Hi, the hire firms and small concrete contractors we supply keep asking for a tracked concrete placing boom. A trailer pump feeds it. It crawls over the site to the pour, sets up and carries the concrete out over the formwork. I'd build 40 a year and keep factory cost under €90,000. We're a steel fabrication shop: the cutting table takes plates up to 2.5 m long, and we can't cut gears or make castings.

It should place at 23 m above ground and at least 18 m out, all the way round. It must also reach over a site wall and then run in level under a floor slab. The line is the usual 125 mm bore with 148 mm collars, at up to 70 bar, with a 3 m end hose that weighs 120 kg full. Ready to travel, it has to stay under 11 t, 10.5 m long, 2.4 m wide and 3.1 m high, so it fits a low-loader and site gates. Ground is often mud, so keep track pressure below 50 kPa, and it should climb a 1 in 5 ramp. For placing, its footprint on the ground must fit a 6 m square, and it must level itself where the ground is 1 in 40 out in any direction.

Use a 65 kW diesel and 24 V electrics, which our customers can service. It works outdoors from -10 to 45 °C, and crews stop at 45 km/h of wind. One operator walks about with a radio remote. The arm mustn't move before the machine is standing properly, any stop button must lock everything, and a dead engine mustn't leave a full arm stuck over a building.

---

**An arm full of concrete**

The worst case is the arm straight out, level and full. Concrete in a 125 mm bore weighs 29.5 kg/m. Over 20.16 m that is 59 kN m about the root, and the hose adds 24. With steel, pipes and cylinders I estimate 256 kN m. That moment sizes the root cylinder, the slew drive and the stance.

The root pin sits on the slew axis, 2.03 m up, so 23 m of height asks for 20.97 m of arm. Three sections would be 6.99 m each. With 3.50 m of tail behind the axis and the pipe couplings in front, that folds to about 10.6 m, which is too long. I take four: 5.78, 4.63, 4.675 and 5.075 m, 20.16 m in all.

That is 0.8 m short, which the buyer must decide on. Moments grow with the square of length, so the missing piece adds 8%. The slew drive has 34 kN m for a need of 33, and 8% more would be 35.7. The next size of drive and more counterweight would buy the height, at a cost. Four sections leave room in the folded length to do that later.

Joints that all roll the same way can't go over a wall, come down behind it and then run in level. So the second section folds down, the third bends back the other way, and the fourth folds down again. With the first section at 60° up and the second at 60° down, the outer two lie level 3.0 m above ground and run 9.75 m in. Folded, the sections hang under the first one and the arm is 2.56 m high. Stacked on top of it, they would reach about 2.9 m before any clearances.

**Keeping it standing**

Tracks 2.1 m wide can't hold that moment, so the machine stands on four legs with their feet on a 4.99 m square. Telescopic beams would need four more cylinders. Instead each leg swings by hand on a vertical pin, from its diagonal to fore-and-aft for travel, and a 45 mm pin locks it. The legs are arched, so that they pass over the tracks.

One cylinder lifts each leg. A 140 mm bore at 28.5 MPa (32 at the pump, less valve and seal losses) pushes 439 kN on a 324 mm lever. That is 142 kN m, or 67.6 kN at a foot 2.10 m out, where I estimate 60 kN is needed. The feet reach 180 mm below the tracks. Ground 1 in 40 out along a diagonal takes 132 mm.

With the full arm level between two feet, I estimate 243 kN m holding against 187 tipping. With 10% on overhanging steel, 30% on concrete and hose, and a 3° slope, it is 239 against 223. The 40 mm engine floor, the 50 mm plate under the counterweight and the 500 kg counterweight itself all count toward this.

For slewing I compared an open ring and pinion with an enclosed worm drive, both bought. The open ring needs a separate gearbox, mesh setting and guards against grout. The worm is only 40% efficient, but 34 kN m at 3°/s is 1.8 kW, so the loss is small. A 315 cm³ motor at 185 bar gives 816 N m; times 104 and 0.4 that is 34 kN m. The need is 12 for slope, 8 for a 14 m/s wind, 9 for starting and 4 for friction.

**Bending past 180 degrees**

The root needs only 90°, so one 150 mm cylinder pushes the first section directly. With the arm level it gives 504 kN × 0.688 m = 346 kN m, against 256. With the first section upright and the rest level, it is 504 × 0.252 = 127 against 115, or 122 on a 3° slope. The sections must be weighed before release, and the bore enlarged if that falls short.

The folds need 180, 230 and 195°. A cylinder pinned straight across a joint loses its lever at both ends of 180°, so each fold gets a cylinder and two links. I estimate 140, 62 and 22 kN m available, against 115, 49 and 15. The ends of each stroke are the joint's only stops, so these cylinders are ordered to length within 0.5 mm.

The arm is a set of tapered welded boxes. Just past the first section's splice at 1.65 m, bending is about 210 kN m on a section modulus of 1.03 million mm³, or 204 MPa. S355 at 355 / 1.5 = 237 MPa would hold there. It wouldn't hold in the second box past its cylinder lug (265), the forks (250) or the links (450). Thicker plate there would add weight where it tips the machine. Stocked 450 HB wear plate is strong enough, but it is sold on hardness, and a brittle crack would drop the arm. So the arm is S690QL with certified toughness, allowed 690 / 1.5 = 460 MPa. Its 3 mm plates are S700MC, because S690QL is seldom rolled so thin. Both are ordered in. Base, turret and legs are mostly S355.

Every side is spliced from plates under 2.5 m long. Thick cheeks carry the pins and thin webs span between them. Where a cheek is over twice the web's thickness, it tapers down at 1 in 5. The sides and diaphragms go on the lower flange first, and the top flange closes the box. Plates are cut flat, a few are bent, and the main bores are finished after welding. At 40 a year this needs welding fixtures but no dies.

The arm's joint pins are 42CrMo4 alloy steel and turn in greased bronze bushes. The links' knuckles have hardened steel bushes.

**Concrete and oil across the joints**

The line climbs through the middle of the slew drive and leaves through a hollow trunnion at the root. At the second joint it crosses the arm through a hollow pin. That pin's bore is 152 mm, because a 148 mm collar must pass, and this makes the pin 180 mm in diameter. Greased swivel couplings serve the slew axis, the four arm joints and the outlet. Three of the straight runs include a standard 3 m pipe, which is cheap to replace when worn.

The pump could deliver 156 l/min at 320 bar, which is 83 kW, so it has a power limiter to suit the 65 kW diesel. A rotary union round the riser takes oil and signals to the chassis. Steel tubes run along the first three sections, with hose loops at the joints.

Holding valves, check valves and spring brakes lock every powered axis when oil stops. The arm gets oil only with all four lock pins home, the feet set down under load and the deck level within 3°. After a trip, a recovery key lets 15% of the flow past this interlock for as long as it is held. A 24 V emergency pump folds the arm if the engine dies.

**Building it, and where it stands**

The order is base, tracks, legs, union and riser, turret on its slew drive, inlet pipe, power pack, cabinet, then arm sections one after another, the rest of the concrete line and the hoses. The slew drive's lower screws can be re-torqued through holes in the deck.

- Height 23 m: missed, 22.2 m at the outlet's axis. Question to the buyer: will that do, or is the full height worth that drive and counterweight?
- Reach 18 m: met, 20.16 m, all the way round.
- Over a wall and in under a slab: met, in the pose above.
- Line of 125 mm bore with 148 mm collars: met. At 70 bar: to be confirmed; pipes are rated at 85 and couplings at 130, but the elbows still need a rating from their supplier.
- Hose of 120 kg: counted in the sums above, but not shown to hold until the third joint's links and the fatigue life are worked out; proof load to be tested.
- Mass under 11 t: not shown. The design mass is 9.5 t, though my sum of the pieces comes nearer 10. Full tanks add about 0.24 t; the end hose and mats must be added too, and the machine weighed.
- Travel size: met, about 9.55 × 2.10 × 2.80 m; the exhaust is the highest point.
- Track pressure: met as an average, 10 t on 2.24 m² is 44 kPa, and 11 t would be 48. At 10 t the peak under one end passes 50 kPa once the centre of gravity is 7 cm off the middle of the tracks, so that centre must be worked out with the arm folded, the counterweight adjusted to suit, and the pressure tested.
- Ramp of 1 in 5: pull met, 59 kN against about 29 with rolling resistance. Grip and balance on the ramp are to be tested.
- Footprint in a 6 m square: met, about 5.33 m over the foot plates, 5.89 m over mats laid square to the machine. The tail swings at 3.54 m radius, so it passes outside that square, over 1.2 m up. There it can crush someone against a wall, so each side of the counterweight carries a pressure-sensitive edge, wired into the stop circuit. Its outer corner reaches 1.4 cm further than the steel, so it touches first. At 3°/s the tail moves at 0.19 m/s, and the edge's 70 mm of give last 0.38 s; stopping a full arm evenly in 70 mm asks 24 kN m, as starting it in 2 s takes 9. Slope and wind can make that 40 after friction, over the drive's 34, so a slower slew or a deeper edge must be worked out, then tested. With one key held and the reset pressed, the emergency pump slews the tail back off anyone it has caught, at 0.5°/s. If the radio's stop is pressed or its link is lost, the mode key must first be turned to local.
- Levelling at 1 in 40: met in reach, 180 mm against 132; the control program by which it levels itself is still to be written and tested.
- Wind of 45 km/h: met for tipping by estimate only, as my balance leaves wind out. From behind, 14 m/s is 0.12 kPa; on 2.1 × 2.8 m of machine, with a drag factor of 1.5, it pushes 1.1 kN less than 2 m up. That takes about 2 of the 239 - 223 = 16 kN m to spare. The masses are estimates, so the balance must be redone with weighed parts. A raised arm catches more wind but loses far more of its own moment. Slewing has only 34 kN m for 33, so it is to be tested with a full arm, and the next size of drive fitted if it stalls.
- 65 kW and 24 V: met. Cooling at 45 °C and starting at -10 °C: to be tested.
- Radio remote: the receiver and aerial are in; the handset is still to be chosen and tested.
- Interlock, stops and emergency folding: provided, to be tested.
- €90,000: not costed, which must be done before release. Hand-swung legs, stock plate below the arm, stock pipe, bought drives and no angle sensors on the joints serve it; the arm's S690QL, the tail edges and the mats add to it.

Weak spots remain. The third joint's curved links run at 450 of 460 MPa along their edges, with higher local peaks at their holes, and the arm's fatigue life isn't worked out. It must be calculated at welds and holes, and the links thickened to suit; the third joint's have 5 mm free a side, so beyond that the forks round them must widen too. That adds weight outboard, so slewing and balance must then be worked out again. Our weld procedures for the arm's S690QL and S700MC still need tests. A foot puts 60 kN on 230 × 270 mm, nearly 1 MPa, so mud needs timbers under it. Four stiff mats, 0.9 m square and each rated for the 83 kN that a foot can hold, are to come with the machine, though they aren't in the model yet, and bring that down to 74 kPa. That is still over the 50 kPa set for the tracks, so the crew must check that the ground bears it before the arm unfolds. Without angle sensors on the joints, the operator must keep the arm off the base and the tail off raised legs. That hazard stays open until a risk assessment settles whether sensors must go in.

Still open, and not yet in the model that follows:

- Holding up release: the arm's fatigue life, links thickened to suit, the tail's stopping distance, the four mats, the levelling program, the weighing with the balance redone from it, the costing, and the risk assessment on joint sensors.
- Waiting for the buyer's answer: the last 0.8 m of height.

design.py (build123d, millimetres) builds the pieces and their assembly, and ends with product, the parts list, where each made piece names the folder of its shop programs. Its other words: bodies: what moves as one, the first standing still; joins: how the copies of a body hold; joints: a tree, each at 0 in the pose drawn; stops: copies that meet at the end of a range; loops: pins that close a linkage; couples: gears, screws, belts and cables; cables: drawn only; order: each copy with the way it comes from, and how far; show: about six seconds of the product at work; bends: pressed aside as the other moves; yearly: how many are made in a year; spec: the ratings, loads, sizes and flows of such a product; drives: what moves each axis; tools: tool points with their payload. Part 1 of 6:

FILE: design.py
"""Tracked concrete placing boom, 23 m, four sections in an M fold."""

import math
from collections import defaultdict
from types import SimpleNamespace as Sizes

from build123d import *


# ---------------------------------------------------------------- sizes

SLEW = 88
RAISED = (71.5, -52.5, 85, -50)
STOWED = (2, -170.5, 167.5, -176.2)  # the four bends that lay the last section on its rest; the arm is then 2.56 m high
PRESSURE, HOLDING, MARGIN, SEAL_LOSS = 32, 35, 2, 0.05  # MPa at the pump, at the holding valves, and lost over the spools; the share that seals take

# Pinned joints, by the pin's diameter
PIN_PLAY, PIN_HEAD, PIN_RIM, END_PLAY, BOSS_HIGH, BUSH_FLANGE, SIDE_PLAY, WELD_PLAY = 0.2, 10, 9, 0.8, 12, 3, 0.5, 0.4
BUSH_PRESS, LARGE_PRESS, LARGE_PLAY = 0.06, 0.1, 0.4  # large: the two hollow pins, and for the press the swing pins too
PIN_FLAT, PIN_STOP, STOP_PLAY = 8, (12, 44), 0.3  # a flat on each head lies against a welded stop, so that a pin turns only in its bushes
EYES = {
    40: Sizes(bush=46, flange=60, long=30, hub=60, boss=68, spigot=55, deep=8),
    50: Sizes(bush=58, flange=68, long=35, hub=75, boss=88, spigot=70, deep=8),
    60: Sizes(bush=70, flange=82, long=45, hub=90),
    70: Sizes(bush=80, flange=92, long=50, hub=100, boss=112, spigot=95, deep=12),
    120: Sizes(bush=135, flange=160, long=75, hub=180),
    180: Sizes(bush=190, flange=210, long=60, hub=220, boss=248, spigot=230, deep=12),
    200: Sizes(bush=212, flange=232, long=50, hub=250),
}
KEEPER_THREAD, KEEPER_DEEP, KEEPER_DRILLED, NIPPLE_DEEP, NIPPLE_DRILLED, GREASE_WAY = 10, 20, 26, 8, 13, 8
GREASE_REACH, GREASE_OUTLET, GREASE_GROOVE, GREASE_DRILLED = 78, 5, (6, 1.5), 30

# Track units: x along the track, y up, z outward from the chain's middle
GAUGE, TRACK_WIDE, LINK_PITCH, LINKS, TEETH = 1700, 400, 135, 52, 21
WHEEL_X = (LINKS - TEETH / 2) * LINK_PITCH / 4
PITCH_R = LINK_PITCH / 2 / math.sin(2 * math.pi / TEETH)
RAIL_IN, RAIL_OUT, SHOE_T, PAD_T, RAIL_Z, CHAIN_BUSH = 38, 32, 8, 42, (22, 48), 32
WHEEL_Y = PITCH_R + RAIL_OUT + SHOE_T + PAD_T
ROLLER_D, ROLLER_X = 120, [-1000 + 425 * k for k in range(6)]
ROLLER_Y = WHEEL_Y - PITCH_R + RAIL_IN + ROLLER_D / 2
CARRIER_D, CARRIER_X, CARRIER_LIFT = 70, (-300, 470), 18
CARRIER_Y = WHEEL_Y + PITCH_R - RAIL_IN + CARRIER_LIFT - CARRIER_D / 2
FRAME = Sizes(rear=-1140, front=1140, nose=1570, low=215, top=430, half=135, t=8, fork=12, rail=(50, 20), rail_end=1200)
ROLLER_BOLTS = [(x, z) for x in (-42, 42) for z in (-102, 102)]
CARRIER_BOLTS, CARRIER_PAD = [(-42, 85), (42, 85)], 12
DRIVE = Sizes(seat=-62, plate=25, pilot=200, circle=245, drum=230, ring=268, bolts=9, ratio=53)
BULKHEAD_X, BULKHEAD_T, TENSIONER_BOLTS, YOKE_HALF = 667, 25, (-66, 66), 35

# Base
TUB = Sizes(x=1050, y=550, low=320, t=12)
CROSS_BEAM, CROSS_X, CROSS_Z = (200, 180, 10), 600, 330
DECK_LOW, DECK_TOP, DECK_T, SKIRT_T, SKIRT_INSET = 745, 940, 30, 12, 8
DECK_ROOM = DECK_TOP - DECK_LOW - 2 * DECK_T
DECK_HALF, CORNER, CORNER_R = 720, 870, 115  # a square box with an arm on each diagonal
DECK_HOLE, DRIVER_HOLE, LASHING = 170, 40, (950, 650, 70)  # round the riser, under each pedestal screw, and in both ends of the tub's sides
PEDESTAL = Sizes(d=600, t=12, flange=780, thick=50, ribs=8, pilot=710, recess=3)
REST = Sizes(x=2030, z=870, y=(-70, 310), tube=60, head=140, ear=130, brace=80, foot=420, pad=20, guide=8, play=4)
CHASSIS_VALVE_AT, MODULE_AT, TRAVEL_HOSE, UNION_PORT = (-580, -200), (-580, 40), (330, 420), (-118, 48)

# Legs: x outward from the swing pin, y up from the ground. With the tracks clear and the full arm level over it, a foot carries 60 kN.
# It lifts 67 kN, stalls at 76 kN and holds 83 kN on its check valves.
SPAN, LEG_PIN, SWING_PIN = 4990, 60, 120
SWING_R = CORNER * math.sqrt(2)
FOOT_PIN = (SPAN / math.sqrt(2) - SWING_R, 70)
LIFT_PIN, LEG_BASE_PIN, LEG_ROD_PIN = (195, 770), (110, 1095), (1060, 1085)
LEG = Sizes(half=70, web=12, flange=12, inset=5, lift=(-5, 52), swing=45)
LEG_BACK, LEG_LAP = [(2352, 110), (1885, 1065, 400), (305, 880)], 900
LEG_BELLY = [(305, 710), (1650, 805, 330), (2225, 110)]
LEG_EAR = [(885, 908, 15), (1400, 990, 12), (*LEG_ROD_PIN, 68)]
BRACKET = Sizes(half=82, t=30, plate=40, low=730, top=970, throat=92, nose=250, tongue=118, tail_r=42, lock=185, lock_d=45)
# Slewing puts up to 58 kN on a lock pin, across a 5 mm gap over its block: 220 MPa if it cocks, a third of its yield. The stops stand clear of a pinned leg.
LOCK = Sizes(block=25, start=120, sleeve=(60, 20), head=(70, 40), nose=(4, 10), gap=4, post=(70, 12), stop=(70, 12))
HOLDER = Sizes(flat=48, t=10, bolts=[(85, 0), (120, 0)], proud=22)  # a bolted plate lies in a slot of the swing pin
FOOT = Sizes(pad=230, t=12, tilt=(-63, 96))

# Slew drive and turret: x toward the arm, y to its left
SLEW_LOW = DECK_TOP + DECK_ROOM + PEDESTAL.thick - PEDESTAL.recess
RING = Sizes(d=850, high=126, bore=512, race=620, outer=675, inner=565, bolts=24, grip=100, tapped=35, washer=3, worm=420, worm_z=64, barrel=270, ratio=104, efficiency=0.4, plug=-140)
# The turret's screws stand on a 10 degree pitch, wherever a torque wrench reaches them with the arm fitted: none lies under the root cylinder's eye, a lug or a side
TURRET_ANGLES = (25, *range(55, 126, 10), 155, 165, 175)
ORBIT = Sizes(cm3=315, bar=185, relief=210, efficiency=0.88)  # the slew motor
FLOOR_T, FLOOR_D, FLOOR_PILOT, FLOOR_RECESS, PILOT_PLAY = 30, 760, 660, 2, 0.3
FLOOR_LOW = SLEW_LOW + RING.high - FLOOR_RECESS
FLOOR_TOP = FLOOR_LOW + FLOOR_T
ROOT_Z, ROOT_ANCHOR = 2030, (240, 1385)
TURRET = Sizes(half=162, t=20, back=-480, shoulder=2020, wall=10)
TURRET_OUT = TURRET.half + TURRET.t
TRUNNION = Sizes(d=200, bore=160, flare=190, flange=268, thick=14, circle=238, bolts=6, inner=106)
ROOT_NIPPLE = 16  # from the outer end of each root hub
UNION = Sizes(bore=156, spool=240, barrel=310, foot=390, circle=355, top=1300)

# Tail. With the full arm level between two feet, 243 kN m hold against 187 about their line; with 1.1 on the overhanging steel, 1.3 on concrete and hose,
# and 3 degrees of slope, 239 against 223. The thick plates under the engine and the 500 kg counterweight count toward it
BEAM = Sizes(wide=100, high=160, wall=10, rear=-3490, front=-330, top=1470)
BEAM_Y, BEAM_OUT = TURRET_OUT + BEAM.wide / 2, TURRET_OUT + BEAM.wide
WEIGHT = Sizes(rear=-3385, long=420, half=375, low=1270, top=1820, face=50, side=50, wall=40, seat=50)
TAIL_EDGE = Sizes(rear=BEAM.rear - 12, front=-2970, high=450, deep=120, plate=6)  # on each side of the counterweight, as far back as the tail plate: its outer corner touches first
HOOD = Sizes(rear=-2935, front=-1805, right=-410, left=270, top=2405, t=2, post=(30, 10), floor=40, hem=12, play=1)
HOOD_LOW, ENGINE_BED = BEAM.top + HOOD.hem, BEAM.top + HOOD.floor  # the hood reaches down over the floor's edge
HOOD_SCREWS, EAVE_SCREWS, REAR_SCREWS, EAVE_DROP = [80 + 190 * k for k in range(5)], (-405, -135, 135, 405), (-240, -80, 80, 240), 30
SIDE_SLOTS = Sizes(long=145, wide=62, pitch=(213, 116), count=(4, 6), middle=(530, 520))
REAR_SLOTS = Sizes(long=86, wide=32, pitch=(120, 60), count=(5, 12), middle=490)
ENGINE = Sizes(x=-2400, crank=1640, bell=420, silencer=(210, 0), mounts=[(x, y) for x in (-230, 270) for y in (-215, 215)])
FUEL_FILTER_X = -2590
TANK = Sizes(rear=-1560, front=-860, half=300, low=1915, top=2430, t=3, post=40, foot=12, hatch=(170, 0), filler=(350, -150), ret=(520, 120), dipstick=(50, -170))
FUEL = Sizes(rear=-1640, front=-1040, half=170, low=1320, top=1600, t=3)
CABINET = Sizes(rear=-1340, wide=490, low=1310, high=580, deep=240, t=2, window=(270, 340), at=(250, 320), lock=(42, 300), opens=209)
SHELF_X, SHELF_Z = -680, 1860
VALVE_LONG, VALVE_HIGH, VALVE_BOLTS = 230, 105, [(x, y) for x in (-70, 70) for y in (-140, 140)]

# Arm sections: x from the inner pin to the outer, y to the back of the box, z to the right.
# low and top: the straight runs of the two flanges. Full, in the worst pose that the cylinders can hold, the welded boxes carry up to 205 MPa
# (the second 265 past its lug, with the third joint shut), the open forks 250 MPa, and the plain edges of the links 450 MPa; S690QL is allowed 460.
ONE = Sizes(long=5780, half=126, foot=12, cheek=12, web=6, wide=264, flange=10, low=((1050, -170), (4950, 45)), top=((160, 130), (5660, 320)), splices=(1650, 4000), laps=(2500, 4760))
TWO = Sizes(long=4630, half=109, foot=20, cheek=15, web=5, wide=222, flange=8, low=((620, 95), (4000, -108)), top=((700, 325), (4130, 96)), splices=(1100, 3550), laps=(2200,))
THREE = Sizes(long=4675, half=88, foot=15, cheek=8, web=3, wide=182, flange=5, low=((150, -270), (4115, 55)), top=((380, -32), (4600, 310)), splices=(620, 2400, 3850), laps=(2600,))
FOUR = Sizes(long=5075, half=58, foot=8, cheek=3, web=3, wide=126, flange=3, low=((450, 115), (4935, -15)), top=((330, 260), (4935, 70)), splices=(700, 2900), laps=(2470,))
SECTIONS = (ONE, TWO, THREE, FOUR)
ONE_HEEL = [(220, -140), (*ONE.low[0], 30)]
ONE_NOSE = [(5850, 215), (*ONE.top[1], 160)]
# From here on the head cheeks stand out past the first section's lower flange and the second's top one, so that these end between them, well inside the loaded edge
ONE_SKIRT, TWO_CREST, TWO_TOP_END, ROOT_GAP = 4300, 3650, 4080, 1
ONE_THROAT = (5420, -578, -500)  # it passes the folded second section's coupler pin
# Each side is spliced lying flat, welded from both faces and ground fair.
TAPER, TAPERED_FROM = 5, 2  # a cheek over twice as thick as the web runs down to it at 1 in 5, on its inner face
TWO_HEEL = [(*TWO.top[0], 24), (10, 144)]
TWO_EYE, FORK_STRIP = 138, (450, 50, 22)  # the lower flange runs on along the foot cheeks as two tapered strips
FISHTAIL = 110  # flanges that end on a fork run out in two horns, whose tips and weld toes are ground smooth
TWO_FISHTAIL_R = 78  # the third rocker's eyes pass between the horns of the second section's lower flange
THREE_NOSE = [(4700, 235), (*THREE.top[1], 110)]
TWO_THROAT, THREE_THROAT = (TWO.long - 160, -876, -800), (232, 44, -130)  # they pass the third joint's link pins at the ends of its travel
FOUR_HEEL = [(*FOUR.top[0], 80), (60, 165)]
DIAPHRAGM_T, LUG_DIAPHRAGM_T, TIP_T = 6, 12, 10
HOOK_T, HOOK_X, HOOK_END = 6, (2320, 3420), (360, -30)

# Cylinders: bore, rod, tube, closed length, stroke, half the eye's width, pin, place of the holding valve, bore of a hollow rod
# The ends of a folding cylinder's stroke are its joint's stops: it is ordered to both lengths within 0.5 mm.
LEG_RAM = Sizes(bore=140, rod=70, tube=162, closed=660, stroke=320, eye=45, pin=60, valve=150, neck=120, hollow=0)
ROOT_RAM = Sizes(bore=150, rod=85, tube=174, closed=1170, stroke=835, eye=26, pin=70, valve=620, neck=110, hollow=0)
SECOND_RAM = Sizes(bore=160, rod=85, tube=185, closed=1351.5, stroke=908.5, eye=26, pin=70, valve=800, neck=130, hollow=50)
THIRD_RAM = Sizes(bore=150, rod=80, tube=174, closed=1266.5, stroke=908.5, eye=22, pin=70, valve=700, neck=130, hollow=50)
FOURTH_RAM = Sizes(bore=100, rod=50, tube=115, closed=1048.5, stroke=608.5, eye=20, pin=40, valve=650, neck=120, hollow=30)
RAM_NECK, LUG_PLAY = 16, 0.8
ROOT_LUG = Sizes(x=1350, drop=125, t=25)

# Folding joints: travel between the pin lines, main pin, the links' pins on the inner and outer section (from the joint), the cylinder's lug
# under the inner section. A link: length, end radius and, if it is a crescent, its hollow's and its back's furthest point. t: of coupler and rocker
SECOND = Sizes(travel=(-170.5, 9.5), main=180, inner=(-200, 200), outer=(270, 115), rocker=(655, 76, (270, -26), (300, -215)), coupler=(560, 72), t=(30, 30), ram=SECOND_RAM, lug=Sizes(x=3625, drop=ROOT_LUG.drop, t=ROOT_LUG.t), speed=2.5)  # its fold ends with the third knuckle clear of the root cylinder
THIRD = Sizes(travel=(-62, 168), main=70, inner=(-200, 64), outer=(39, -221), rocker=(520, 68, (212, -24), (232, -228)), coupler=(475, 68), t=(20, 25), ram=THIRD_RAM, lug=Sizes(x=2728, drop=200, t=20), speed=3.5)
FOURTH = Sizes(travel=(-176.2, 18.8), main=50, inner=(-145, 140), outer=(155, 130), rocker=(410, 46, (165, -22), (185, -145)), coupler=(350, 42), t=(15, 12), ram=FOURTH_RAM, lug=Sizes(x=3130, drop=70, t=12), speed=5)
# At -62 degrees the third coupler keeps a lever of 113 mm: it and the main pin carry 430 kN at most.
KNUCKLE_WALL = {40: 37, 70: 62}  # the plate all round a link's knuckle hole, by the pin's diameter; a coupler's eye turns inside the piston rod's shoulder
KNUCKLE_BLEND = (20, 100)  # from that eye into the shank, of coupler and rocker
KNUCKLE_FLAT = -90  # a knuckle pin's flat and grease groove face this way on the rocker, off the line of the load

HOLLOW = Sizes(bore=152, flange=234, circle=208, bolts=6)  # the second joint's pin

# Concrete line: DN125 with 148 mm collars
BORE, PIPE, COLLAR, COLLAR_LONG, GAP = 125, 133, 148, 18, 3
TIGHT_R, WIDE_R, STOCK_PIPE = 180, 275, 3000
TIGHT_LEG, WIDE_LEG = 200, 295  # from a square elbow's corner to its face
ROOT_LEG, ROOT_SPOOL, CROSS_PIPE, SKEW, KINK, KINK_X, KINK_LEG = 245, 230, 480, 3, 10, 2560, 85
INLET_Z, INLET_LONG, RISER_LONG = 500, 1100, 920
COUPLING = Sizes(crown=95, wide=60, bolt=113, ear=25)
SWIVEL = Sizes(end=35, liner=3, play=0.3, boss=100)  # its running side
STANDOFF, STRUT, SADDLE_T, U_BOLT, BRIDGE_DEEP, GUSSET = (45, 4), (40, 4), 10, 12, 160, 90
PAD_WIDE, PADS = 130, {"First middle": 12, "Second middle": 12, "Third middle": 8, "Fourth middle": 8, "Fourth head": 8}  # on the thin webs a stand-off has a doubler from flange to flange
OIL_TUBE, OIL_PITCH, OIL_HIGH, OIL_STAGGER, HOSE_END = 12, 30, 20, 55, 70
HOSE, LOOM, LEAD, TWIN_LEADS = 16, 11, 4, (-3.25, 3.25)


# ---------------------------------------------------------------- plane geometry

X, Y, Z = Vector(1, 0, 0), Vector(0, 1, 0), Vector(0, 0, 1)
FLIP = Rot(180, 0, 0)
SIDE = Location(Plane.XZ)  # a side view stood up: its z points to the right of the machine
END = Location(Plane.YZ)  # an end view stood up: its z points forward
UP, DOWN = Rot(-90, 0, 0), Rot(90, 0, 0)  # z along +y and -y
AHEAD, BACK = Rot(0, 90, 0), Rot(0, -90, 0)  # z along +x and -x
LOW = (Align.CENTER, Align.CENTER, Align.MIN)


def tan(degrees):
    return math.tan(math.radians(degrees))


def polar(r, degrees):
    return Vector(r * math.cos(math.radians(degrees)), r * math.sin(math.radians(degrees)))


def heading(v):
    return math.degrees(math.atan2(v.Y, v.X))


def turned(point, degrees):
    return Vector(point).rotate(Axis.Z, degrees)


def toward(a, b):
    """At a, with x pointing to b."""
    return Pos(Vector(a)) * Rot(0, 0, heading(Vector(b) - Vector(a)))


def on_run(run, x):
    (x0, y0), (x1, y1) = run
    return (x, y0 + (y1 - y0) * (x - x0) / (x1 - x0))


def off_run(run, x, left):
    return tuple((toward(on_run(run, x), on_run(run, x + 1)) * Pos(0, left)).position)[:2]


def bolt_circle(d, count, first=0, at=(0, 0)):
    return [tuple(Vector(at) + polar(d / 2, first + 360 * k / count))[:2] for k in range(count)]


def filleted(corners):
    """An open run of corners (x, y, radius) as the wheels that a belt would pass: (x, y, r), r > 0 where it turns left."""
    wheels = [corners[0]]
    for before, corner, after in zip(corners, corners[1:], corners[2:]):
        a, b = [(Vector(p[:2]) - Vector(corner[:2])).normalized() for p in (before, after)]
        centre = Vector(corner[:2]) + (a + b) * (corner[2] / abs(a.cross(b).Z))
        wheels.append((centre.X, centre.Y, math.copysign(corner[2], b.cross(a).Z)))
    return wheels + [corners[-1]]


def straights(wheels, left=0):
    """The straight runs of a belt past these wheels, moved sideways by left."""
    runs = []
    for (x0, y0, r0), (x1, y1, r1) in zip(*[[(*w, 0)[:3] for w in part] for part in (wheels, wheels[1:])]):
        span = Vector(x1 - x0, y1 - y0)
        right = polar(1, heading(span) - math.degrees(math.asin((r1 - r0) / span.length)) - 90)
        runs.append((Vector(x0, y0) + right * (r0 - left), Vector(x1, y1) + right * (r1 - left)))
    return runs


def belt(runs, closed=False):
    with BuildLine() as line:
        for k, (a, b) in enumerate(runs):
            Line(a, b)
            following = runs[(k + 1) % len(runs)][0]
            if (closed or k + 1 < len(runs)) and (following - b).length > 0.001:
                TangentArc(b, following, tangent=b - a)
    return line.edges()


def outline(*wheels):
    """The face inside a belt that runs counterclockwise round corners (x, y) and wheels (x, y, r)."""
    edges = belt(straights([*wheels, wheels[0]]), closed=True)
    with BuildSketch() as sketch:
        make_face(edges)
    return sketch.sketch


def oblong(x0, x1, y0, y1, r=0):
    return outline((x0 + r, y0 + r, r), (x1 - r, y0 + r, r), (x1 - r, y1 - r, r), (x0 + r, y1 - r, r))


def disc(d):
    with BuildSketch() as sketch:
        Circle(d / 2)
    return sketch.sketch


def slots(sizes, at):
    with BuildSketch() as sketch:
        with Locations(at), GridLocations(*sizes.pitch, *sizes.count):
            SlotOverall(sizes.long, sizes.wide)
    return sketch.sketch


def holes(d, points):
    return [(x, y, d) for x, y in points]


# ---------------------------------------------------------------- families of shapes


def plate(shape, t, bores=(), windows=()):
    with BuildPart() as part:
        with BuildSketch():
            add(shape)
            for window in windows:
                add(window, mode=Mode.SUBTRACT)
            for x, y, d in bores:
                with Locations((x, y)):
                    Circle(d / 2, mode=Mode.SUBTRACT)
        extrude(amount=t)
    return part.part


def bent(corners, faces, wide, cuts=()):
    """Sheet bent along a run of corners; faces: how far its two faces lie to the left of that run. cuts: (plane, sketch, depth)."""
    one, other = [straights(filleted(corners), left) for left in faces]
    edges = belt(one) + belt(other) + belt([(one[0][0], other[0][0])]) + belt([(one[-1][1], other[-1][1])])
    with BuildPart() as part:
        with BuildSketch():
            make_face(edges)
        extrude(amount=wide / 2, both=True)
        for plane, shape, deep in cuts:
            with BuildSketch(plane):
                add(shape)
            extrude(amount=-deep, mode=Mode.SUBTRACT)
    return part.part


def spots(bores):
    with BuildSketch() as sketch:
        for x, y, d in bores:
            with Locations((x, y)):
                Circle(d / 2)
    return sketch.sketch


def spun(*profile):
    """Revolved about z from points (r, z)."""
    with BuildPart() as part:
        with BuildSketch(Plane.XZ):
            Polygon(*profile, align=None)
        revolve(axis=Axis.Z)
    return part.part


def tube(size, long, mitres=(0, 0), bores=()):
    """Round tube (d, wall) or box tube (w, h, wall) along z; a mitre moves its end by tan(mitre) * x. bores: (place, d, depth)."""
    *across, wall = size
    with BuildPart() as part:
        with BuildSketch(Plane.XY.offset(-2 * across[0])):
            if len(across) == 1:
                Circle(across[0] / 2)
                Circle(across[0] / 2 - wall, mode=Mode.SUBTRACT)
            else:
                RectangleRounded(*across, 2 * wall)
                RectangleRounded(across[0] - 2 * wall, across[1] - 2 * wall, wall, mode=Mode.SUBTRACT)
        extrude(amount=long + 4 * across[0])
        split(bisect_by=Plane((0, 0, 0), z_dir=(-tan(mitres[0]), 0, 1)))
        split(bisect_by=Plane((0, 0, long), z_dir=(tan(mitres[1]), 0, -1)))
        for place, d, deep in bores:
            with Locations(place):
                Hole(d / 2, deep)
    return part.part


def block(x, y, z, r=0):
    """A box between two values on each axis, its upright edges rounded."""
    with BuildPart() as part:
        with BuildSketch(Plane.XY.offset(z[0])):
            add(oblong(*x, *y, r))
        extrude(amount=z[1] - z[0])
    return part.part


def rod(d, a, b):
    with BuildPart() as part:
        with BuildSketch(Plane(a, z_dir=Vector(b) - Vector(a))):
            Circle(d / 2)
        extrude(amount=(Vector(b) - Vector(a)).length)
    return part.part


def joined(solids, cuts=()):
    with BuildPart() as part:
        for solid in solids:
            add(solid)
        if cuts:
            add(list(cuts), mode=Mode.SUBTRACT)
    return part.part


# ---------------------------------------------------------------- the list of pieces

PIECES = {}
RED, WHITE, BLACK, GREY, PALE = "#ee2430 paint", "#eef0f4 paint", "#18181a paint", "#3a3938 paint", "#d9d8d4 paint"
S355, S235, SHEET, ALLOY = "structural steel S355", "mild steel S235", "steel DC01", "alloy steel 42CrMo4"
QUENCHED, THIN = "structural steel S690QL", "structural steel S700MC"  # the arm's plate, with certified toughness; thin: 3 mm, which S690QL is seldom rolled to


def name_of(function):
    return function.__name__.removeprefix("make_").replace("_", " ").capitalize()


def made(finish, material=S355, **more):
    def listed(function):
        PIECES[name_of(function)] = {"folder": function.__name__.removeprefix("make_"), "material": material, "finish": finish, **more}
        return function

    return listed


def bought(what, finish=None, kg=None, material="steel", **more):
    def listed(function):
        PIECES[name_of(function)] = {"bought": what, **({"finish": finish, "material": material} if finish else {}), **({"grams": kg * 1000} if kg else {}), **more}
        return function

    return listed


PITCH = {3: 0.5, 6: 1, 8: 1.25, 10: 1.5, 12: 1.75, 16: 2, 20: 2.5}


def thread(d, a, b, male=False, pitch=None):
    return {"male": male, "d": d, "pitch": pitch or PITCH[d], "from": list(a), "to": list(b)}


def tapped(d, points, z0, z1):
    return [thread(d, (x, y, z0), (x, y, z1)) for x, y in points]


# ---------------------------------------------------------------- fasteners: class 10.9, all fitted with medium thread lock, which also seals through holes


def hexagon(flats, z0, z1):
    with BuildPart() as part:
        with BuildSketch(Plane.XY.offset(z0)):
            RegularPolygon(flats / 2, 6, major_radius=False)
        extrude(amount=z1 - z0)
    return part.part


def shank(d, long, top=0):
    return spun((0, -long), (0.45 * d, -long), (d / 2, 0.05 * d - long), (d / 2, top), (0, top))


def cap_screw(d, long, head, key):
    return joined([shank(d, long), rod(head, (0, 0, 0), (0, 0, d))], [hexagon(key, 0.45 * d, d)])


@bought("ISO4017 M12x30")
def make_bolt():
    return joined([shank(12, 30), hexagon(18, 0, 7.5)])


@bought("ISO4017 M12x40")
def make_medium_bolt():
    return joined([shank(12, 40), hexagon(18, 0, 7.5)])


@bought("ISO4017 M12x50")
def make_long_bolt():
    return joined([shank(12, 50), hexagon(18, 0, 7.5)])


@bought("ISO4017 M12x70")
def make_weight_bolt():
    return joined([shank(12, 70), hexagon(18, 0, 7.5)])


@bought("ISO4017 M16x35")
def make_pump_bolt():
    return joined([shank(16, 35), hexagon(24, 0, 10)])


@bought("ISO4017 M10x20")
def make_small_bolt():
    return joined([shank(10, 20), hexagon(16, 0, 6.4)])


@bought("ISO4017 M8x20")
def make_light_bolt():
    return joined([shank(8, 20), hexagon(13, 0, 5.3)])


@bought("bonded seal M8, 8.7 x 14 x 1, nitrile", "zinc steel")
def make_sealing_washer():
    return plate(disc(14), 1, [(0, 0, 8.7)])


# The slewing ring's screws stretch over 5 diameters, at 170 kN (550 N m); their washers lie on bare steel, at 245 MPa


@bought("ISO4762 M20x130")
def make_pedestal_screw():
    return cap_screw(20, 130, 30, 17)


@bought("ISO4017 M20x130")
def make_turret_screw():
    return joined([shank(20, 130), hexagon(30, 0, 12.5)])


@bought("ISO7089 M20")
def make_hardened_washer():
    return plate(disc(37), RING.washer, [(0, 0, 21)])  # 300 HV


@bought("ISO4762 M3x6")
def make_board_screw():
    return cap_screw(3, 6, 5.5, 2.5)


@bought("ISO10642 M10x25")
def make_keeper_screw_with_thread_lock():
    return joined([spun((0, -25), (4, -25), (5, -24), (5, -6.2), (11.2, 0), (0, 0))], [hexagon(6, -4.4, 0)])


@bought("ISO7380 M6x12")
def make_panel_screw_with_thread_lock():
    return joined([shank(6, 12), spun((0, 0), (5.25, 0), (5.25, 0.5), (4.7, 1.4), (3.7, 2.5), (2.2, 3.3), (0, 3.3))], [hexagon(4, 1.3, 3.3)])


@bought("ISO7040 M12")
def make_nut():
    return joined([hexagon(18, 0, 10.8), rod(16, (0, 0, 10), (0, 0, 14.4))], [rod(12, (0, 0, 0), (0, 0, 15))])


@bought("cone grease fitting M10 x 1, 11 across flats, short thread", "zinc steel", 0.006, threads=[thread(10, (0, 0, -5.5), (0, 0, 0), True, 1)])
def make_grease_nipple():
    return joined([shank(10, 5.5), hexagon(11, 0, 3), spun((0, 3), (3, 3), (2.5, 4.4), (2.5, 5.8), (3.25, 6.8), (3.25, 8), (1.6, 10.5), (0, 10.5))])


# ---------------------------------------------------------------- pins, keepers, bosses, hubs and bushes

PIN_GRIPS = {}


def pin_of(finish, d, half, greased=True, groove=0):
    """Lists a headed pin that grips from +half to -half; a groove spreads its grease that far each way from the middle."""
    long = 2 * half + END_PLAY
    threads = [thread(KEEPER_THREAD, (0, 0, -long), (0, 0, KEEPER_DEEP - long))] + greased * [thread(10, (0, 0, PIN_HEAD), (0, 0, PIN_HEAD - NIPPLE_DEEP), pitch=1)]

    def listed(function):
        PIN_GRIPS[name_of(function)] = Sizes(d=d, half=half, long=long, greased=greased, grease=min(half, GREASE_REACH), flat=d / 2 + PIN_RIM - PIN_FLAT, groove=groove and (-half - groove, groove - half))
        return made(finish, ALLOY, threads=threads)(function)

    return listed


def grease_groove(r, z0, z1):
    with BuildPart() as part:
        with BuildSketch(Plane((r - GREASE_GROOVE[1], 0, (z0 + z1) / 2), x_dir=Z, z_dir=X)):
            SlotCenterToCenter(z1 - z0, GREASE_GROOVE[0])
        extrude(amount=GREASE_GROOVE[1] + 1)
    return part.part


def pin(name):
    s = PIN_GRIPS[name]
    r, head = (s.d - PIN_PLAY) / 2, s.d / 2 + PIN_RIM
    with BuildPart() as part:
        with BuildSketch(Plane.XZ):
            Polygon((0, -s.long), (r - 1, -s.long), (r, 2 - s.long), (r, 0), (head, 0), (head, PIN_HEAD - 1), (head - 1, PIN_HEAD), (0, PIN_HEAD), align=None)
        revolve(axis=Axis.Z)
        with Locations(Pos(0, 0, -s.long) * FLIP):
            Hole(KEEPER_THREAD / 2, KEEPER_DEEP)
            Hole((KEEPER_THREAD - PITCH[KEEPER_THREAD]) / 2, KEEPER_DRILLED)
        if s.greased:  # from the nipple to the middle of the journal
            with Locations((0, 0, PIN_HEAD)):
                Hole(5, NIPPLE_DEEP)
                Hole(4.5, NIPPLE_DRILLED)
                Hole(GREASE_WAY / 2, PIN_HEAD + s.grease + 5)
            with Locations(Pos(r, 0, -s.grease) * AHEAD):
                Hole(GREASE_OUTLET / 2, r)
        if s.groove:
            add(grease_groove(r, *s.groove), mode=Mode.SUBTRACT)
        split(bisect_by=Plane.YZ.offset(s.flat), keep=Keep.BOTTOM)
    return part.part


def pin_stop():
    return plate(oblong(0, PIN_STOP[0], -PIN_STOP[1] / 2, PIN_STOP[1] / 2), PIN_HEAD)


def keeper(d):
    r = d / 2 + PIN_RIM
    return spun((5.5, 0), (r, 0), (r, PIN_HEAD - 1), (r - 1, PIN_HEAD), (11.2, PIN_HEAD), (5.5, PIN_HEAD - 5.7))


def boss(d, deep=0):
    """Welded into a plate: the spigot lies below z = 0."""
    e, r, deep = EYES[d], d / 2, deep or EYES[d].deep
    return spun((r, 1 - deep), (r + 1, -deep), (e.spigot / 2 - 1, -deep), (e.spigot / 2, 1 - deep), (e.spigot / 2, 0), (e.boss / 2, 0),
                (e.boss / 2, BOSS_HIGH - 1), (e.boss / 2 - 1, BOSS_HIGH), (r + 1, BOSS_HIGH), (r, BOSS_HIGH - 1))


def sleeve(bore, d, long, relief=0, seat=0):
    """A turned tube about its middle, chamfered; between seats of that length its bore is smaller by relief."""
    r, out, end = bore / 2, d / 2, long / 2
    half = [(out, end - 1), (out - 1, end), (r + 1, end), (r, end - 1)] + bool(relief) * [(r, end - seat), (r - relief / 2, end - seat)]
    return spun(*half, *[(x, -z) for x, z in reversed(half)])


def hub_half(room):
    return room - SIDE_PLAY - BUSH_FLANGE


def hub(d, room):
    """With its two bushes it fills a fork from +room to -room."""
    return sleeve(EYES[d].bush, EYES[d].hub, 2 * hub_half(room), 4 * (d > 100), EYES[d].long + 2)


def nipple_place(d, z=0):
    """On a hub whose pin can't take the grease fitting."""
    return Pos(EYES[d].hub / 2, 0, z) * AHEAD


def nipple_thread(place):
    return [thread(10, place.position, (place * Pos(0, 0, -NIPPLE_DEEP)).position, pitch=1)]


def with_grease_hole(hub_, d, z=0):
    with BuildPart() as part:
        add(hub_)
        with Locations(nipple_place(d, z)):
            Hole(5, NIPPLE_DEEP)
            Hole(4.5, GREASE_DRILLED)
    return part.part


def bush(d):
    e, r, seat = EYES[d], d / 2, (EYES[d].bush + (LARGE_PRESS if d > 100 else BUSH_PRESS)) / 2
    return spun((r, -e.long), (e.bush / 2 - 0.5, -e.long), (seat, 2 - e.long), (seat, 0), (e.flange / 2, 0), (e.flange / 2, BUSH_FLANGE), (r + 1, BUSH_FLANGE), (r, BUSH_FLANGE - 1))


def bush_of(d):
    return bought(f"flanged bush ISO 4379 of high-tensile bronze CuZn25Al5, {d} x {EYES[d].bush} x {EYES[d].long + BUSH_FLANGE}, grease grooves and graphite plugs", "bronze", material="phosphor bronze")


def boss_hole(point, d):
    return (*tuple(point)[:2], EYES[d].spigot + WELD_PLAY)


def hub_hole(point, d):
    return (*tuple(point)[:2], EYES[d].hub + WELD_PLAY)


@bush_of(40)
def make_bush_40():
    return bush(40)


@bush_of(50)
def make_bush_50():
    return bush(50)


@bush_of(60)
def make_bush_60():
    return bush(60)


@bush_of(70)
def make_bush_70():
    return bush(70)


@bush_of(120)
def make_bush_120():
    return bush(120)


@bush_of(180)
def make_bush_180():
    return bush(180)


@bush_of(200)
def make_bush_200():
    return joined([bush(200)], [rod(GREASE_WAY, (0, 0, -ROOT_NIPPLE), (200, 0, -ROOT_NIPPLE))])


@made(WHITE, S235)
def make_keeper_40():
    return keeper(40)


@made(WHITE, S235)
def make_keeper_50():
    return keeper(50)


@made(WHITE, S235)
def make_keeper_70():
    return keeper(70)


@made(RED, S235, folder="keeper_40")
def make_leg_keeper_40():
    return keeper(40)


@made(RED, S235, folder="keeper_60")
def make_leg_keeper_60():
    return keeper(60)


@made(WHITE)
def make_pin_stop():
    return pin_stop()


@made(RED, folder="pin_stop")
def make_leg_pin_stop():
    return pin_stop()


@made(WHITE)
def make_boss_40():
    return boss(40)


@made(WHITE)
def make_boss_50():
    return boss(50)


@made(WHITE, QUENCHED)
def make_boss_70():
    return boss(70)


@made(WHITE, QUENCHED)
def make_second_foot_boss():
    return boss(SECOND_RAM.pin, TWO.foot)


@made(WHITE, QUENCHED)
def make_third_foot_boss():
    return boss(THIRD_RAM.pin, THREE.foot)


# ---------------------------------------------------------------- cylinders


def ram_name(s, valve="double holding valve"):
    return f"hydraulic cylinder {s.bore}/{s.rod} x {s.stroke}, {'hollow rod, ' * bool(s.hollow)}bushed eyes for {s.pin} mm pins, {HOLDING * 10} bar, with {valve}"


LEG_VALVE = "two pilot-operated check valves, which don't relieve, and a pressure switch"


def barrel(s, roll=0):
    """From its eye along +x; roll turns the holding valve and its feed tube about the barrel, from +z."""
    base, mouth, r = s.pin + RAM_NECK, s.closed - s.neck, s.tube / 2
    valve = [block((s.valve - 45, s.valve + 45), (-35, 35), (r - 8, r + 38), 4), block((mouth - 95, mouth - 60), (-15, 15), (r - 4, r + 28), 4), rod(16, (s.valve, 0, r + 16), (mouth - 70, 0, r + 16))]
    eye = plate(outline((0, 0, 0.9 * s.pin), (base + 5, -0.8 * s.pin), (base + 5, 0.8 * s.pin)), 2 * s.eye, [(0, 0, s.pin)])
    shell = spun((0, base), (r - 8, base), (r, base + 8), (r, mouth - 3), (r - 3, mouth), (s.rod / 2 + 0.1, mouth), (s.rod / 2 + 0.1, base + 75 + s.stroke),
                 (s.bore / 2, base + 75 + s.stroke), (s.bore / 2, base + 25), (0, base + 25))
    return joined([AHEAD * shell, Pos(0, 0, -s.eye) * eye, *[Rot(roll, 0, 0) * part for part in valve]])


def piston_rod(s):
    """From its eye along -x; the piston has grooves for its seal and two guide rings."""
    end, r = s.closed - s.pin - RAM_NECK - 25, s.bore / 2 - 0.1
    grooves = [(r - deep, end - z) for a, b in ((44, 36), (30, 20), (14, 6)) for deep, z in ((0, a), (3, a), (3, b), (0, b))]
    eye = plate(outline((0, 0, 0.9 * s.pin), (-s.neck + 15, 0.3 * s.rod), (-s.neck + 15, -0.3 * s.rod)), 2 * s.eye, [(0, 0, s.pin)])
    stem = spun((0, s.neck - 25), (s.rod / 2 - 3, s.neck - 25), (s.rod / 2, s.neck - 22), (s.rod / 2, end - 50), (r, end - 50), *grooves, (r, end), (0, end))
    return joined([BACK * stem, Pos(0, 0, -s.eye) * eye], [rod(s.hollow, (-s.neck - 20, 0, 0), (60 - end, 0, 0))] if s.hollow else [])


@bought(ram_name(LEG_RAM, LEG_VALVE), RED)
def make_leg_cylinder_barrel():
    return barrel(LEG_RAM, -90)


@bought(ram_name(LEG_RAM, LEG_VALVE), "chrome")
def make_leg_cylinder_rod():
    return piston_rod(LEG_RAM)


@bought(ram_name(ROOT_RAM), WHITE)
def make_root_cylinder_barrel():
    return barrel(ROOT_RAM)


EYE_NIPPLE = Rot(0, 0, 105) * Pos(0.9 * ROOT_RAM.pin, 0) * AHEAD  # it greases the anchor pin, and looks forward between the lugs at every angle of the arm


@bought(ram_name(ROOT_RAM), "chrome", threads=nipple_thread(EYE_NIPPLE))
def make_root_cylinder_rod():
    with BuildPart() as part:
        add(piston_rod(ROOT_RAM))
        with Locations(EYE_NIPPLE):
            Hole(5, NIPPLE_DEEP)
            Hole(GREASE_OUTLET / 2, GREASE_DRILLED)
        Cylinder(ROOT_RAM.pin / 2 + GREASE_GROOVE[1], GREASE_GROOVE[0], mode=Mode.SUBTRACT)
    return part.part


@bought(ram_name(SECOND_RAM), WHITE)
def make_second_cylinder_barrel():
    return barrel(SECOND_RAM)


@bought(ram_name(SECOND_RAM), "chrome")
def make_second_cylinder_rod():
    return piston_rod(SECOND_RAM)


@bought(ram_name(THIRD_RAM), WHITE)
def make_third_cylinder_barrel():
    return barrel(THIRD_RAM)


@bought(ram_name(THIRD_RAM), "chrome")
def make_third_cylinder_rod():
    return piston_rod(THIRD_RAM)


@bought(ram_name(FOURTH_RAM), WHITE)
def make_fourth_cylinder_barrel():
    return barrel(FOURTH_RAM)


@bought(ram_name(FOURTH_RAM), "chrome")
def make_fourth_cylinder_rod():
    return piston_rod(FOURTH_RAM)


# ---------------------------------------------------------------- track units

TRACK = "steel track chain, 135 mm pitch, 52 links, 400 mm shoes with bolted rubber pads"
FINAL_DRIVE = "track drive: axial piston motor 28 cm3 giving 143 N m, spring brake, planetary gearbox 53:1, face seal"
IDLER = "track idler with yoke, grease tensioner and recoil spring"
FRAME_IN = FRAME.half - FRAME.t


def link_places():
    """The middle of each link, counterclockwise from under the sprocket; its y points into the loop."""
    run, wrap, pins = 2 * WHEEL_X / LINK_PITCH, TEETH / 4, []
    for k in range(LINKS):
        upper, s = divmod(k, run + wrap)
        p = Vector(s * LINK_PITCH - WHEEL_X, -PITCH_R) if s < run else Vector(WHEEL_X, 0) + polar(PITCH_R, 180 * (s - run) / wrap - 90)
        lift = CARRIER_LIFT * min(max(WHEEL_X - LINK_PITCH - abs(p.X), 0) / 650, 1)
        pins.append(Vector(0, lift) - p if upper else p)
    return [toward((a + b) / 2, b) for a, b in zip(pins, pins[1:] + pins[:1])]


@bought(TRACK, "black rubber", 400)
def make_track():
    links, half, sole = link_places(), LINK_PITCH / 2, -RAIL_OUT - SHOE_T
    with BuildPart() as part:
        with BuildSketch(Plane.XY.offset(RAIL_Z[0]), Plane.XY.offset(-RAIL_Z[1])):
            with Locations(links):
                Polygon((-half - 24, 0), (10 - half, -RAIL_OUT - 1), (half - 10, -RAIL_OUT - 1), (half + 24, 0), (half - 14, RAIL_IN), (14 - half, RAIL_IN), align=None)
        extrude(amount=RAIL_Z[1] - RAIL_Z[0])
        with BuildSketch():
            with Locations(links), Locations((-half, 0)):
                Circle(CHAIN_BUSH / 2)
        extrude(amount=RAIL_Z[0] + 1, both=True)
        with BuildSketch():
            with Locations(links):
                Polygon((4 - half, -RAIL_OUT), (4 - half, sole), (18 - half, sole - PAD_T), (half - 18, sole - PAD_T), (half - 4, sole), (half - 4, -RAIL_OUT), align=None)
        extrude(amount=TRACK_WIDE / 2, both=True)
    return part.part


@bought(TRACK, "zinc steel", 9)
def make_pad_studs():
    with BuildPart() as part:
        with Locations(link_places()), Locations(Pos(0, -RAIL_OUT) * UP), GridLocations(44, TRACK_WIDE - 36, 2, 2):
            Cylinder(8, 26, align=LOW)
    return part.part


DRIVE_BOLTS, SPROCKET_BOLTS = bolt_circle(DRIVE.circle, DRIVE.bolts), bolt_circle(DRIVE.ring, DRIVE.bolts)
SPROCKET_HALF, MOTOR_END = 15, -270


def travel_rotor(play=0):
    """Piston barrel, brake discs and sun shaft."""
    steps = [(15, MOTOR_END + 25 - play), (15, -220 - play), (48, -220 - play), (48, -165 - play), (68, -165 - play), (68, play - 145), (18, play - 145), (18, 70 + play)]
    return spun((0, steps[0][1]), *[(r + play, z) for r, z in steps], (0, steps[-1][1]))


@bought(FINAL_DRIVE, "steel", 7)
def make_travel_rotor():
    return travel_rotor()


@bought(FINAL_DRIVE, BLACK, 42, threads=tapped(12, DRIVE_BOLTS, DRIVE.seat, DRIVE.seat + 22))
def make_travel_motor():
    case = spun((0, MOTOR_END), (80, MOTOR_END), (92, MOTOR_END + 12), (92, -95), (DRIVE.pilot / 2 - 0.1, -90), (DRIVE.pilot / 2 - 0.1, DRIVE.seat), (140, DRIVE.seat), (140, DRIVE.seat + 22), (70, DRIVE.seat + 22), (70, 70), (0, 70))
    return joined([case], [travel_rotor(0.1)] + [rod(12, (x, y, DRIVE.seat), (x, y, 0)) for x, y in DRIVE_BOLTS])


@bought(FINAL_DRIVE, BLACK, 33, threads=tapped(12, SPROCKET_BOLTS, -SPROCKET_HALF, -39.5))
def make_travel_hub():
    drum = spun((70.1, -39.5), (150, -39.5), (150, -SPROCKET_HALF), (DRIVE.drum / 2 - 0.1, -SPROCKET_HALF), (DRIVE.drum / 2 - 0.1, 122), (105, 132), (88, 132), (85, 138), (0, 138), (0, 70.5), (70.1, 70.5))
    return joined([drum, *[Pos(0, y) * hexagon(19, 130, 143) for y in (-55, 55)]], [rod(12, (x, y, -40), (x, y, 0)) for x, y in SPROCKET_BOLTS])


@bought("track sprocket, 21 teeth for 135 mm pitch, induction hardened", BLACK)
def make_sprocket():
    with BuildPart() as part:
        with BuildSketch():
            Circle(PITCH_R + 12)
            Circle(DRIVE.drum / 2, mode=Mode.SUBTRACT)
            with PolarLocations(PITCH_R, TEETH, -90):
                add(outline((1, 0, CHAIN_BUSH / 2 + 1.2), (20, -25), (20, 25)), mode=Mode.SUBTRACT)
            add(spots(holes(13.5, SPROCKET_BOLTS)), mode=Mode.SUBTRACT)
        extrude(amount=SPROCKET_HALF, both=True)
    return part.part


@bought(IDLER, BLACK, 45)
def make_idler_wheel():
    tread = PITCH_R * math.cos(2 * math.pi / TEETH) - RAIL_IN - 0.1
    half = [(25.1, 55), (55, 55), (65, 15), (145, 15), (155, 48), (tread, 48), (tread, RAIL_Z[0] - 0.3), (tread + 8, RAIL_Z[0] - 0.3), (tread + 22, 17)]
    return spun(*half, *[(r, -z) for r, z in reversed(half)])


YOKE_BACK, TENSIONER_LONG = 260, WHEEL_X - BULKHEAD_X - BULKHEAD_T


@bought(IDLER, BLACK, 24)
def make_idler_yoke():
    arms = [block((-YOKE_BACK, 70), (-YOKE_HALF, YOKE_HALF), z) for z in ((56, 122), (-122, -56))]
    return joined([*arms, block((-YOKE_BACK, 35 - YOKE_BACK), (-YOKE_HALF, YOKE_HALF), (-60, 60)), rod(50, (0, 0, -60), (0, 0, 60))])


@bought(IDLER, "steel", 14, threads=tapped(12, [(y, 0) for y in TENSIONER_BOLTS], 0, 22))
def make_track_tensioner():
    end = TENSIONER_LONG - YOKE_BACK
    return joined([plate(outline((-66, 0, 20), (0, 0, 55), (66, 0, 20), (0, 0, 55)), 22, [(y, 0, 12) for y in TENSIONER_BOLTS]), spun((0, 20), (31, 20), (31, 322), (55, 322), (55, 342), (36, 342), (36, 390), (22, 390), (22, end), (0, end)), rod(14, (0, 0, 365), (0, -52, 365))])


@bought(IDLER, "blackened steel", 9, "spring steel")
def make_recoil_spring():
    return tube((108, 22), 300)


@bought("bottom track roller 120, double flange, sealed for life", GREY, 6)
def make_roller_shaft():
    seat = FRAME.low - ROLLER_Y
    collar = plate(outline((0, 0, 28), (28, seat - 15), (58, seat - 15), (58, seat), (-58, seat), (-58, seat - 15), (-28, seat - 15)), 50)
    return joined([rod(40, (0, 0, -80), (0, 0, 80)), Pos(0, 0, 73) * collar, Pos(0, 0, -123) * collar], [rod(13.5, (x, 0, z), (x, seat, z)) for x, z in ROLLER_BOLTS])


@bought("bottom track roller 120, double flange, sealed for life", BLACK, 9)
def make_roller_shell():
    half = [(20.1, 72), (50, 72), (70, 65), (70, 55), (ROLLER_D / 2, 51), (ROLLER_D / 2, 20), (48, 12)]
    return spun(*half, *[(r, -z) for r, z in reversed(half)])


@bought("carrier roller 70 on a foot bracket", BLACK, 2)
def make_carrier_bracket():
    foot = FRAME.top + CARRIER_PAD - CARRIER_Y
    stand = plate(outline((0, 0, 24), (-24, foot + 10), (-56, foot + 10), (-56, foot), (56, foot), (56, foot + 10), (24, foot + 10)), 54)
    return joined([rod(30, (0, 0, -40), (0, 0, 60)), Pos(0, 0, 56) * stand], [rod(11, (x, foot, z), (x, 0, z)) for x, z in CARRIER_BOLTS])


@bought("carrier roller 70 on a foot bracket", BLACK, 2.5)
def make_carrier_shell():
    return spun((0, -55), (30, -55), (CARRIER_D / 2, -50), (CARRIER_D / 2, 55), (15.1, 55), (15.1, -41), (0, -41))


PAD_HOLES = [(x, -z) for x, z in CARRIER_BOLTS]


@made(GREY, threads=tapped(10, PAD_HOLES, CARRIER_PAD, 0))
def make_carrier_pad():
    return plate(oblong(-60, 60, -112, -58, 5), CARRIER_PAD, holes(10, PAD_HOLES))


@made(GREY, S235)
def make_track_frame():
    """A channel, open below; z runs along the track."""
    return bent([(FRAME.half, FRAME.low), (FRAME.half, FRAME.top, 22), (-FRAME.half, FRAME.top, 22), (-FRAME.half, FRAME.low)], (0, FRAME.t), FRAME.front - FRAME.rear)


RAIL_HOLES = sorted({(at + x, 0) for at in ROLLER_X for x, z in ROLLER_BOLTS})

@made(GREY, threads=tapped(12, RAIL_HOLES, 0, FRAME.rail[1]))
def make_roller_rail():
    return plate(oblong(FRAME.rear, FRAME.rail_end, -FRAME.rail[0] / 2, FRAME.rail[0] / 2), FRAME.rail[1], holes(12, RAIL_HOLES))


@made(GREY)
def make_idler_fork():
    return plate(outline((FRAME.front, FRAME.low), (FRAME.nose - 60, FRAME.low + 60, 60), (FRAME.nose - 60, FRAME.top - 80, 60), (FRAME.front, FRAME.top - 20)), FRAME.fork)


@made(GREY)
def make_idler_guide():
    return plate(oblong(FRAME.front + 10, FRAME.nose - 60, 0, 20), 40)


@made(GREY)
def make_frame_end():
    return plate(oblong(-FRAME.half - 10, FRAME.half + 10, FRAME.low - 30, FRAME.top + 30, 10), 12)


@made(GREY)
def make_drive_plate():
    x = FRAME.rear - 12 + WHEEL_X
    return plate(outline((0, 0, 155), (x, FRAME.low - 20 - WHEEL_Y), (x, FRAME.top + 20 - WHEEL_Y)), DRIVE.plate, [(0, 0, DRIVE.pilot), *holes(13.5, DRIVE_BOLTS)])


@made(GREY)
def make_tensioner_bulkhead():
    top = FRAME.top - FRAME.t
    return plate(outline((-FRAME_IN, 255), (FRAME_IN, 255), (FRAME_IN, top - 20), (FRAME_IN - 20, top), (20 - FRAME_IN, top), (-FRAME_IN, top - 20)), BULKHEAD_T, [(y, WHEEL_Y, 13.5) for y in TENSIONER_BOLTS])


@made(GREY)
def make_track_guard():
    return plate(outline((-125, FRAME.low), (-95, 125, 25), (95, 125, 25), (125, FRAME.low)), FRAME.t, windows=[oblong(-65, 65, 140, 195, 15)])


# ---------------------------------------------------------------- base

BEAM_TOP, BEAM_HALF = CROSS_Z + CROSS_BEAM[1] / 2, GAUGE / 2 - FRAME.half
UNION_BOLTS, PEDESTAL_BOLTS = bolt_circle(UNION.circle, 4, 45), bolt_circle(RING.outer, RING.bolts, 7.5)
TURRET_BOLTS = [tuple(polar(RING.inner / 2, side * angle))[:2] for side in (1, -1) for angle in TURRET_ANGLES]
CORNERS = {"front right": (-45, 1), "front left": (45, -1), "rear left": (135, 1), "rear right": (225, -1)}  # heading, and the way it swings to stow


def lock_place(name, stowed=False):
    """On the swing pin, x along the bracket's tail, which swings to and fro across the diagonal."""
    facing, stows = CORNERS[name]
    return Pos(polar(SWING_R, facing)) * Rot(0, 0, facing + 180 + stows * LEG.swing * (stowed - 0.5))


def lock_hole(name, stowed):
    return tuple((lock_place(name, stowed) * Pos(BRACKET.lock, 0)).position)[:2]


@made(RED)
def make_cross_beam():
    return tube(CROSS_BEAM, 2 * BEAM_HALF)


@made(RED)
def make_tub_side():
    w, r = CROSS_BEAM[0] / 2 + WELD_PLAY, 2 * CROSS_BEAM[2]
    notches = [p for x in (-CROSS_X, CROSS_X) for p in ((x - w, TUB.low), (x - w + r, BEAM_TOP - r, -r), (x + w - r, BEAM_TOP - r, -r), (x + w, TUB.low))]
    return plate(outline((-TUB.x, TUB.low), *notches, (TUB.x, TUB.low), (TUB.x, DECK_LOW), (-TUB.x, DECK_LOW)), TUB.t, [LASHING, (-LASHING[0], *LASHING[1:])])


def tub_end(bores=()):
    return plate(oblong(-TUB.y - 20, TUB.y + 20, TUB.low, DECK_LOW), TUB.t, bores)


@made(RED)
def make_tub_front():
    return tub_end()


@made(RED)
def make_tub_rear():
    return tub_end([(0, INLET_Z, COLLAR + 22), *holes(70, [(-TRAVEL_HOSE[0], TRAVEL_HOSE[1]), TRAVEL_HOSE])])


def grommet(hole, t):
    r = hole / 2
    return spun((r - 3, -3), (r + 5, -3), (r + 5, 0), (r, 0), (r, t), (r + 5, t), (r + 5, t + 3), (r - 3, t + 3))


@bought("EPDM edge grommet for a 70 mm hole in 12 mm plate", "black rubber", material="rubber EPDM")
def make_tub_grommet():
    return grommet(70, TUB.t)


@bought("EPDM edge grommet for a 150 mm hole in 30 mm plate", "black rubber", material="rubber EPDM")
def make_deck_grommet():
    return grommet(150, DECK_T)


def deck_half(middle, bores):
    swing = [hub_hole((x, CORNER), SWING_PIN) for x in (-CORNER, CORNER)]
    hoses = [(x * CHASSIS_VALVE_AT[0], -CHASSIS_VALVE_AT[1], 150) for x in (-1, 1)]
    kink = DECK_HALF - CORNER_R * math.sqrt(2)
    right = [(DECK_HALF, 0), (DECK_HALF, kink), (CORNER, CORNER, CORNER_R), (kink, DECK_HALF)]
    drivers = holes(DRIVER_HOLE, [p for p in PEDESTAL_BOLTS if p[1] > 0])
    return plate(outline(*right, *[(-x, *rest) for x, *rest in reversed(right)]), DECK_T, [(0, 0, middle), *swing, *hoses, *drivers, *bores])


@made(RED)
def make_base_bottom():
    return deck_half(450, [])


TOP_BOLTS, LEFT_CORNERS, SWITCH_BOLTS, SWITCH_HIGH = [p for p in UNION_BOLTS if p[1] > 0], ("front left", "rear left"), [(0, -22), (0, 22)], 26
MODULE_BOLTS, MODULE_PAD, MODULE_FOOT, MODULE_HIGH = [(-58, 0), (58, 0)], 12, 10, 45


@made(RED, threads=tapped(12, TOP_BOLTS, DECK_T, 0))
def make_base_top():
    locks = [lock_hole(name, stowed) for name in LEFT_CORNERS for stowed in (False, True)]
    return deck_half(DECK_HOLE, [*holes(12, TOP_BOLTS), *holes(BRACKET.lock_d, locks), *holes(48, [UNION_PORT, (-UNION_PORT[0], UNION_PORT[1])])])


SKIRT_OUT = DECK_HALF - SKIRT_INSET
SKIRT_END = SKIRT_OUT - (CORNER_R - SKIRT_INSET) * math.sqrt(2)
ARM_ROOT, ARM_TIP = turned((SKIRT_END, SKIRT_OUT), -45), Vector(SWING_R, 0) + polar(EYES[SWING_PIN].hub / 2, 110)  # on a diagonal: the kink's outer edge, and the inner edge on the hub
ARM_SKIRT = math.sqrt((ARM_TIP - ARM_ROOT).length ** 2 - SKIRT_T**2)


@made(RED)
def make_base_skirt():
    return plate(oblong(-SKIRT_END, SKIRT_END, 0, DECK_ROOM), SKIRT_T)


@made(RED)
def make_base_corner():
    """One side of a diagonal arm."""
    return plate(oblong(0, ARM_SKIRT, -DECK_ROOM / 2, DECK_ROOM / 2), SKIRT_T)


SPOKE_Y = 10


@made(RED)
def make_base_spoke():
    start, end = math.sqrt((PEDESTAL.d / 2) ** 2 - SPOKE_Y**2), SWING_R - math.sqrt((EYES[SWING_PIN].hub / 2) ** 2 - SPOKE_Y**2)
    return plate(oblong(start, end, 0, DECK_ROOM), SKIRT_T)


SWING_HALF = (BRACKET.top - BRACKET.low) / 2


@made(RED, threads=nipple_thread(nipple_place(SWING_PIN)))
def make_swing_hub():
    return with_grease_hole(hub(SWING_PIN, SWING_HALF), SWING_PIN)


@made(RED)
def make_pedestal_shell():
    """Half of the drum."""
    with BuildPart() as part:
        with BuildSketch():
            Circle(PEDESTAL.d / 2)
            Circle(PEDESTAL.d / 2 - PEDESTAL.t, mode=Mode.SUBTRACT)
            Rectangle(PEDESTAL.d, PEDESTAL.d, align=(Align.CENTER, Align.MIN), mode=Mode.INTERSECT)
        extrude(amount=DECK_ROOM)
    return part.part


@made(RED)
def make_pedestal_rib():
    return plate(outline((0, 0), (120, 0), (120, 20), (80, DECK_ROOM), (0, DECK_ROOM)), 12)


SEAT_JIG = bolt_circle(738, 8, 15)  # the two seats of the slew drive are screwed down by these for facing


@made(RED)
def make_pedestal_flange():
    """The slewing ring's seat and pilot are faced after welding, flat to 0.15."""
    with BuildPart() as part:
        add(plate(disc(PEDESTAL.flange), PEDESTAL.thick, [(0, 0, RING.bore + 28), *holes(22, PEDESTAL_BOLTS), *holes(9, SEAT_JIG)]))
        with Locations((0, 0, PEDESTAL.thick)):
            Hole(PEDESTAL.pilot / 2, PEDESTAL.recess)
    return part.part


REST_START, REST_LOW = SKIRT_OUT, REST.z - REST.tube / 2
REST_WIDE, REST_MIDDLE = REST.y[1] - REST.y[0] + REST.tube, sum(REST.y) / 2


@made(RED)
def make_rest_arm():
    return tube((REST.tube, REST.tube, 4), REST.x - REST.head - REST_START)


@made(RED)
def make_rest_head():
    return tube((REST.head, REST.tube, 4), REST_WIDE)


@made(RED)
def make_rest_brace():
    return plate(outline((TUB.x + TUB.t, REST.foot - 55), (REST.x - 10, REST_LOW - 10), (REST.x - 10, REST_LOW), (REST.x - REST.head - 40, REST_LOW), (TUB.x + TUB.t, REST.foot + 55)), 12)


@made(RED)
def make_rest_ear():
    return plate(oblong(REST.x - REST.head - 5, REST.x + 5, REST_LOW - 5, REST.z + REST.tube / 2 + REST.ear, 10), 10)


@made("black rubber", "rubber EPDM")
def make_rest_pad():
    return plate(oblong(-30, 55, -58, 58, 8), REST.pad)


@made(RED)
def make_rest_guide():
    """Two of them flare out, and lead the last section down on to its pad."""
    return bent([(0, 0), (0, 70, 20), (25, 125)], (0, -REST.guide), 110)


@made(RED, threads=tapped(8, SWITCH_BOLTS, 15, 0))
def make_rest_switch_pad():
    return plate(oblong(-25, 25, -35, 35), 15, holes(8, SWITCH_BOLTS))


@bought("inductive safety switch 24 V, block 40 x 26 x 26 on a foot, 8 mm range, IP69K, M12 plug", "black plastic", 0.08, "PBT-GF30")
def make_position_switch():
    return joined([block((-20, 20), (-13, 13), (0, SWITCH_HIGH), 3), plate(oblong(-12, 12, -31, 31, 5), 6, holes(9, SWITCH_BOLTS))])


@made(RED, threads=tapped(8, MODULE_BOLTS, MODULE_PAD, 0))
def make_module_pad():
    return plate(oblong(-72, 72, -25, 25, 5), MODULE_PAD, holes(8, MODULE_BOLTS))
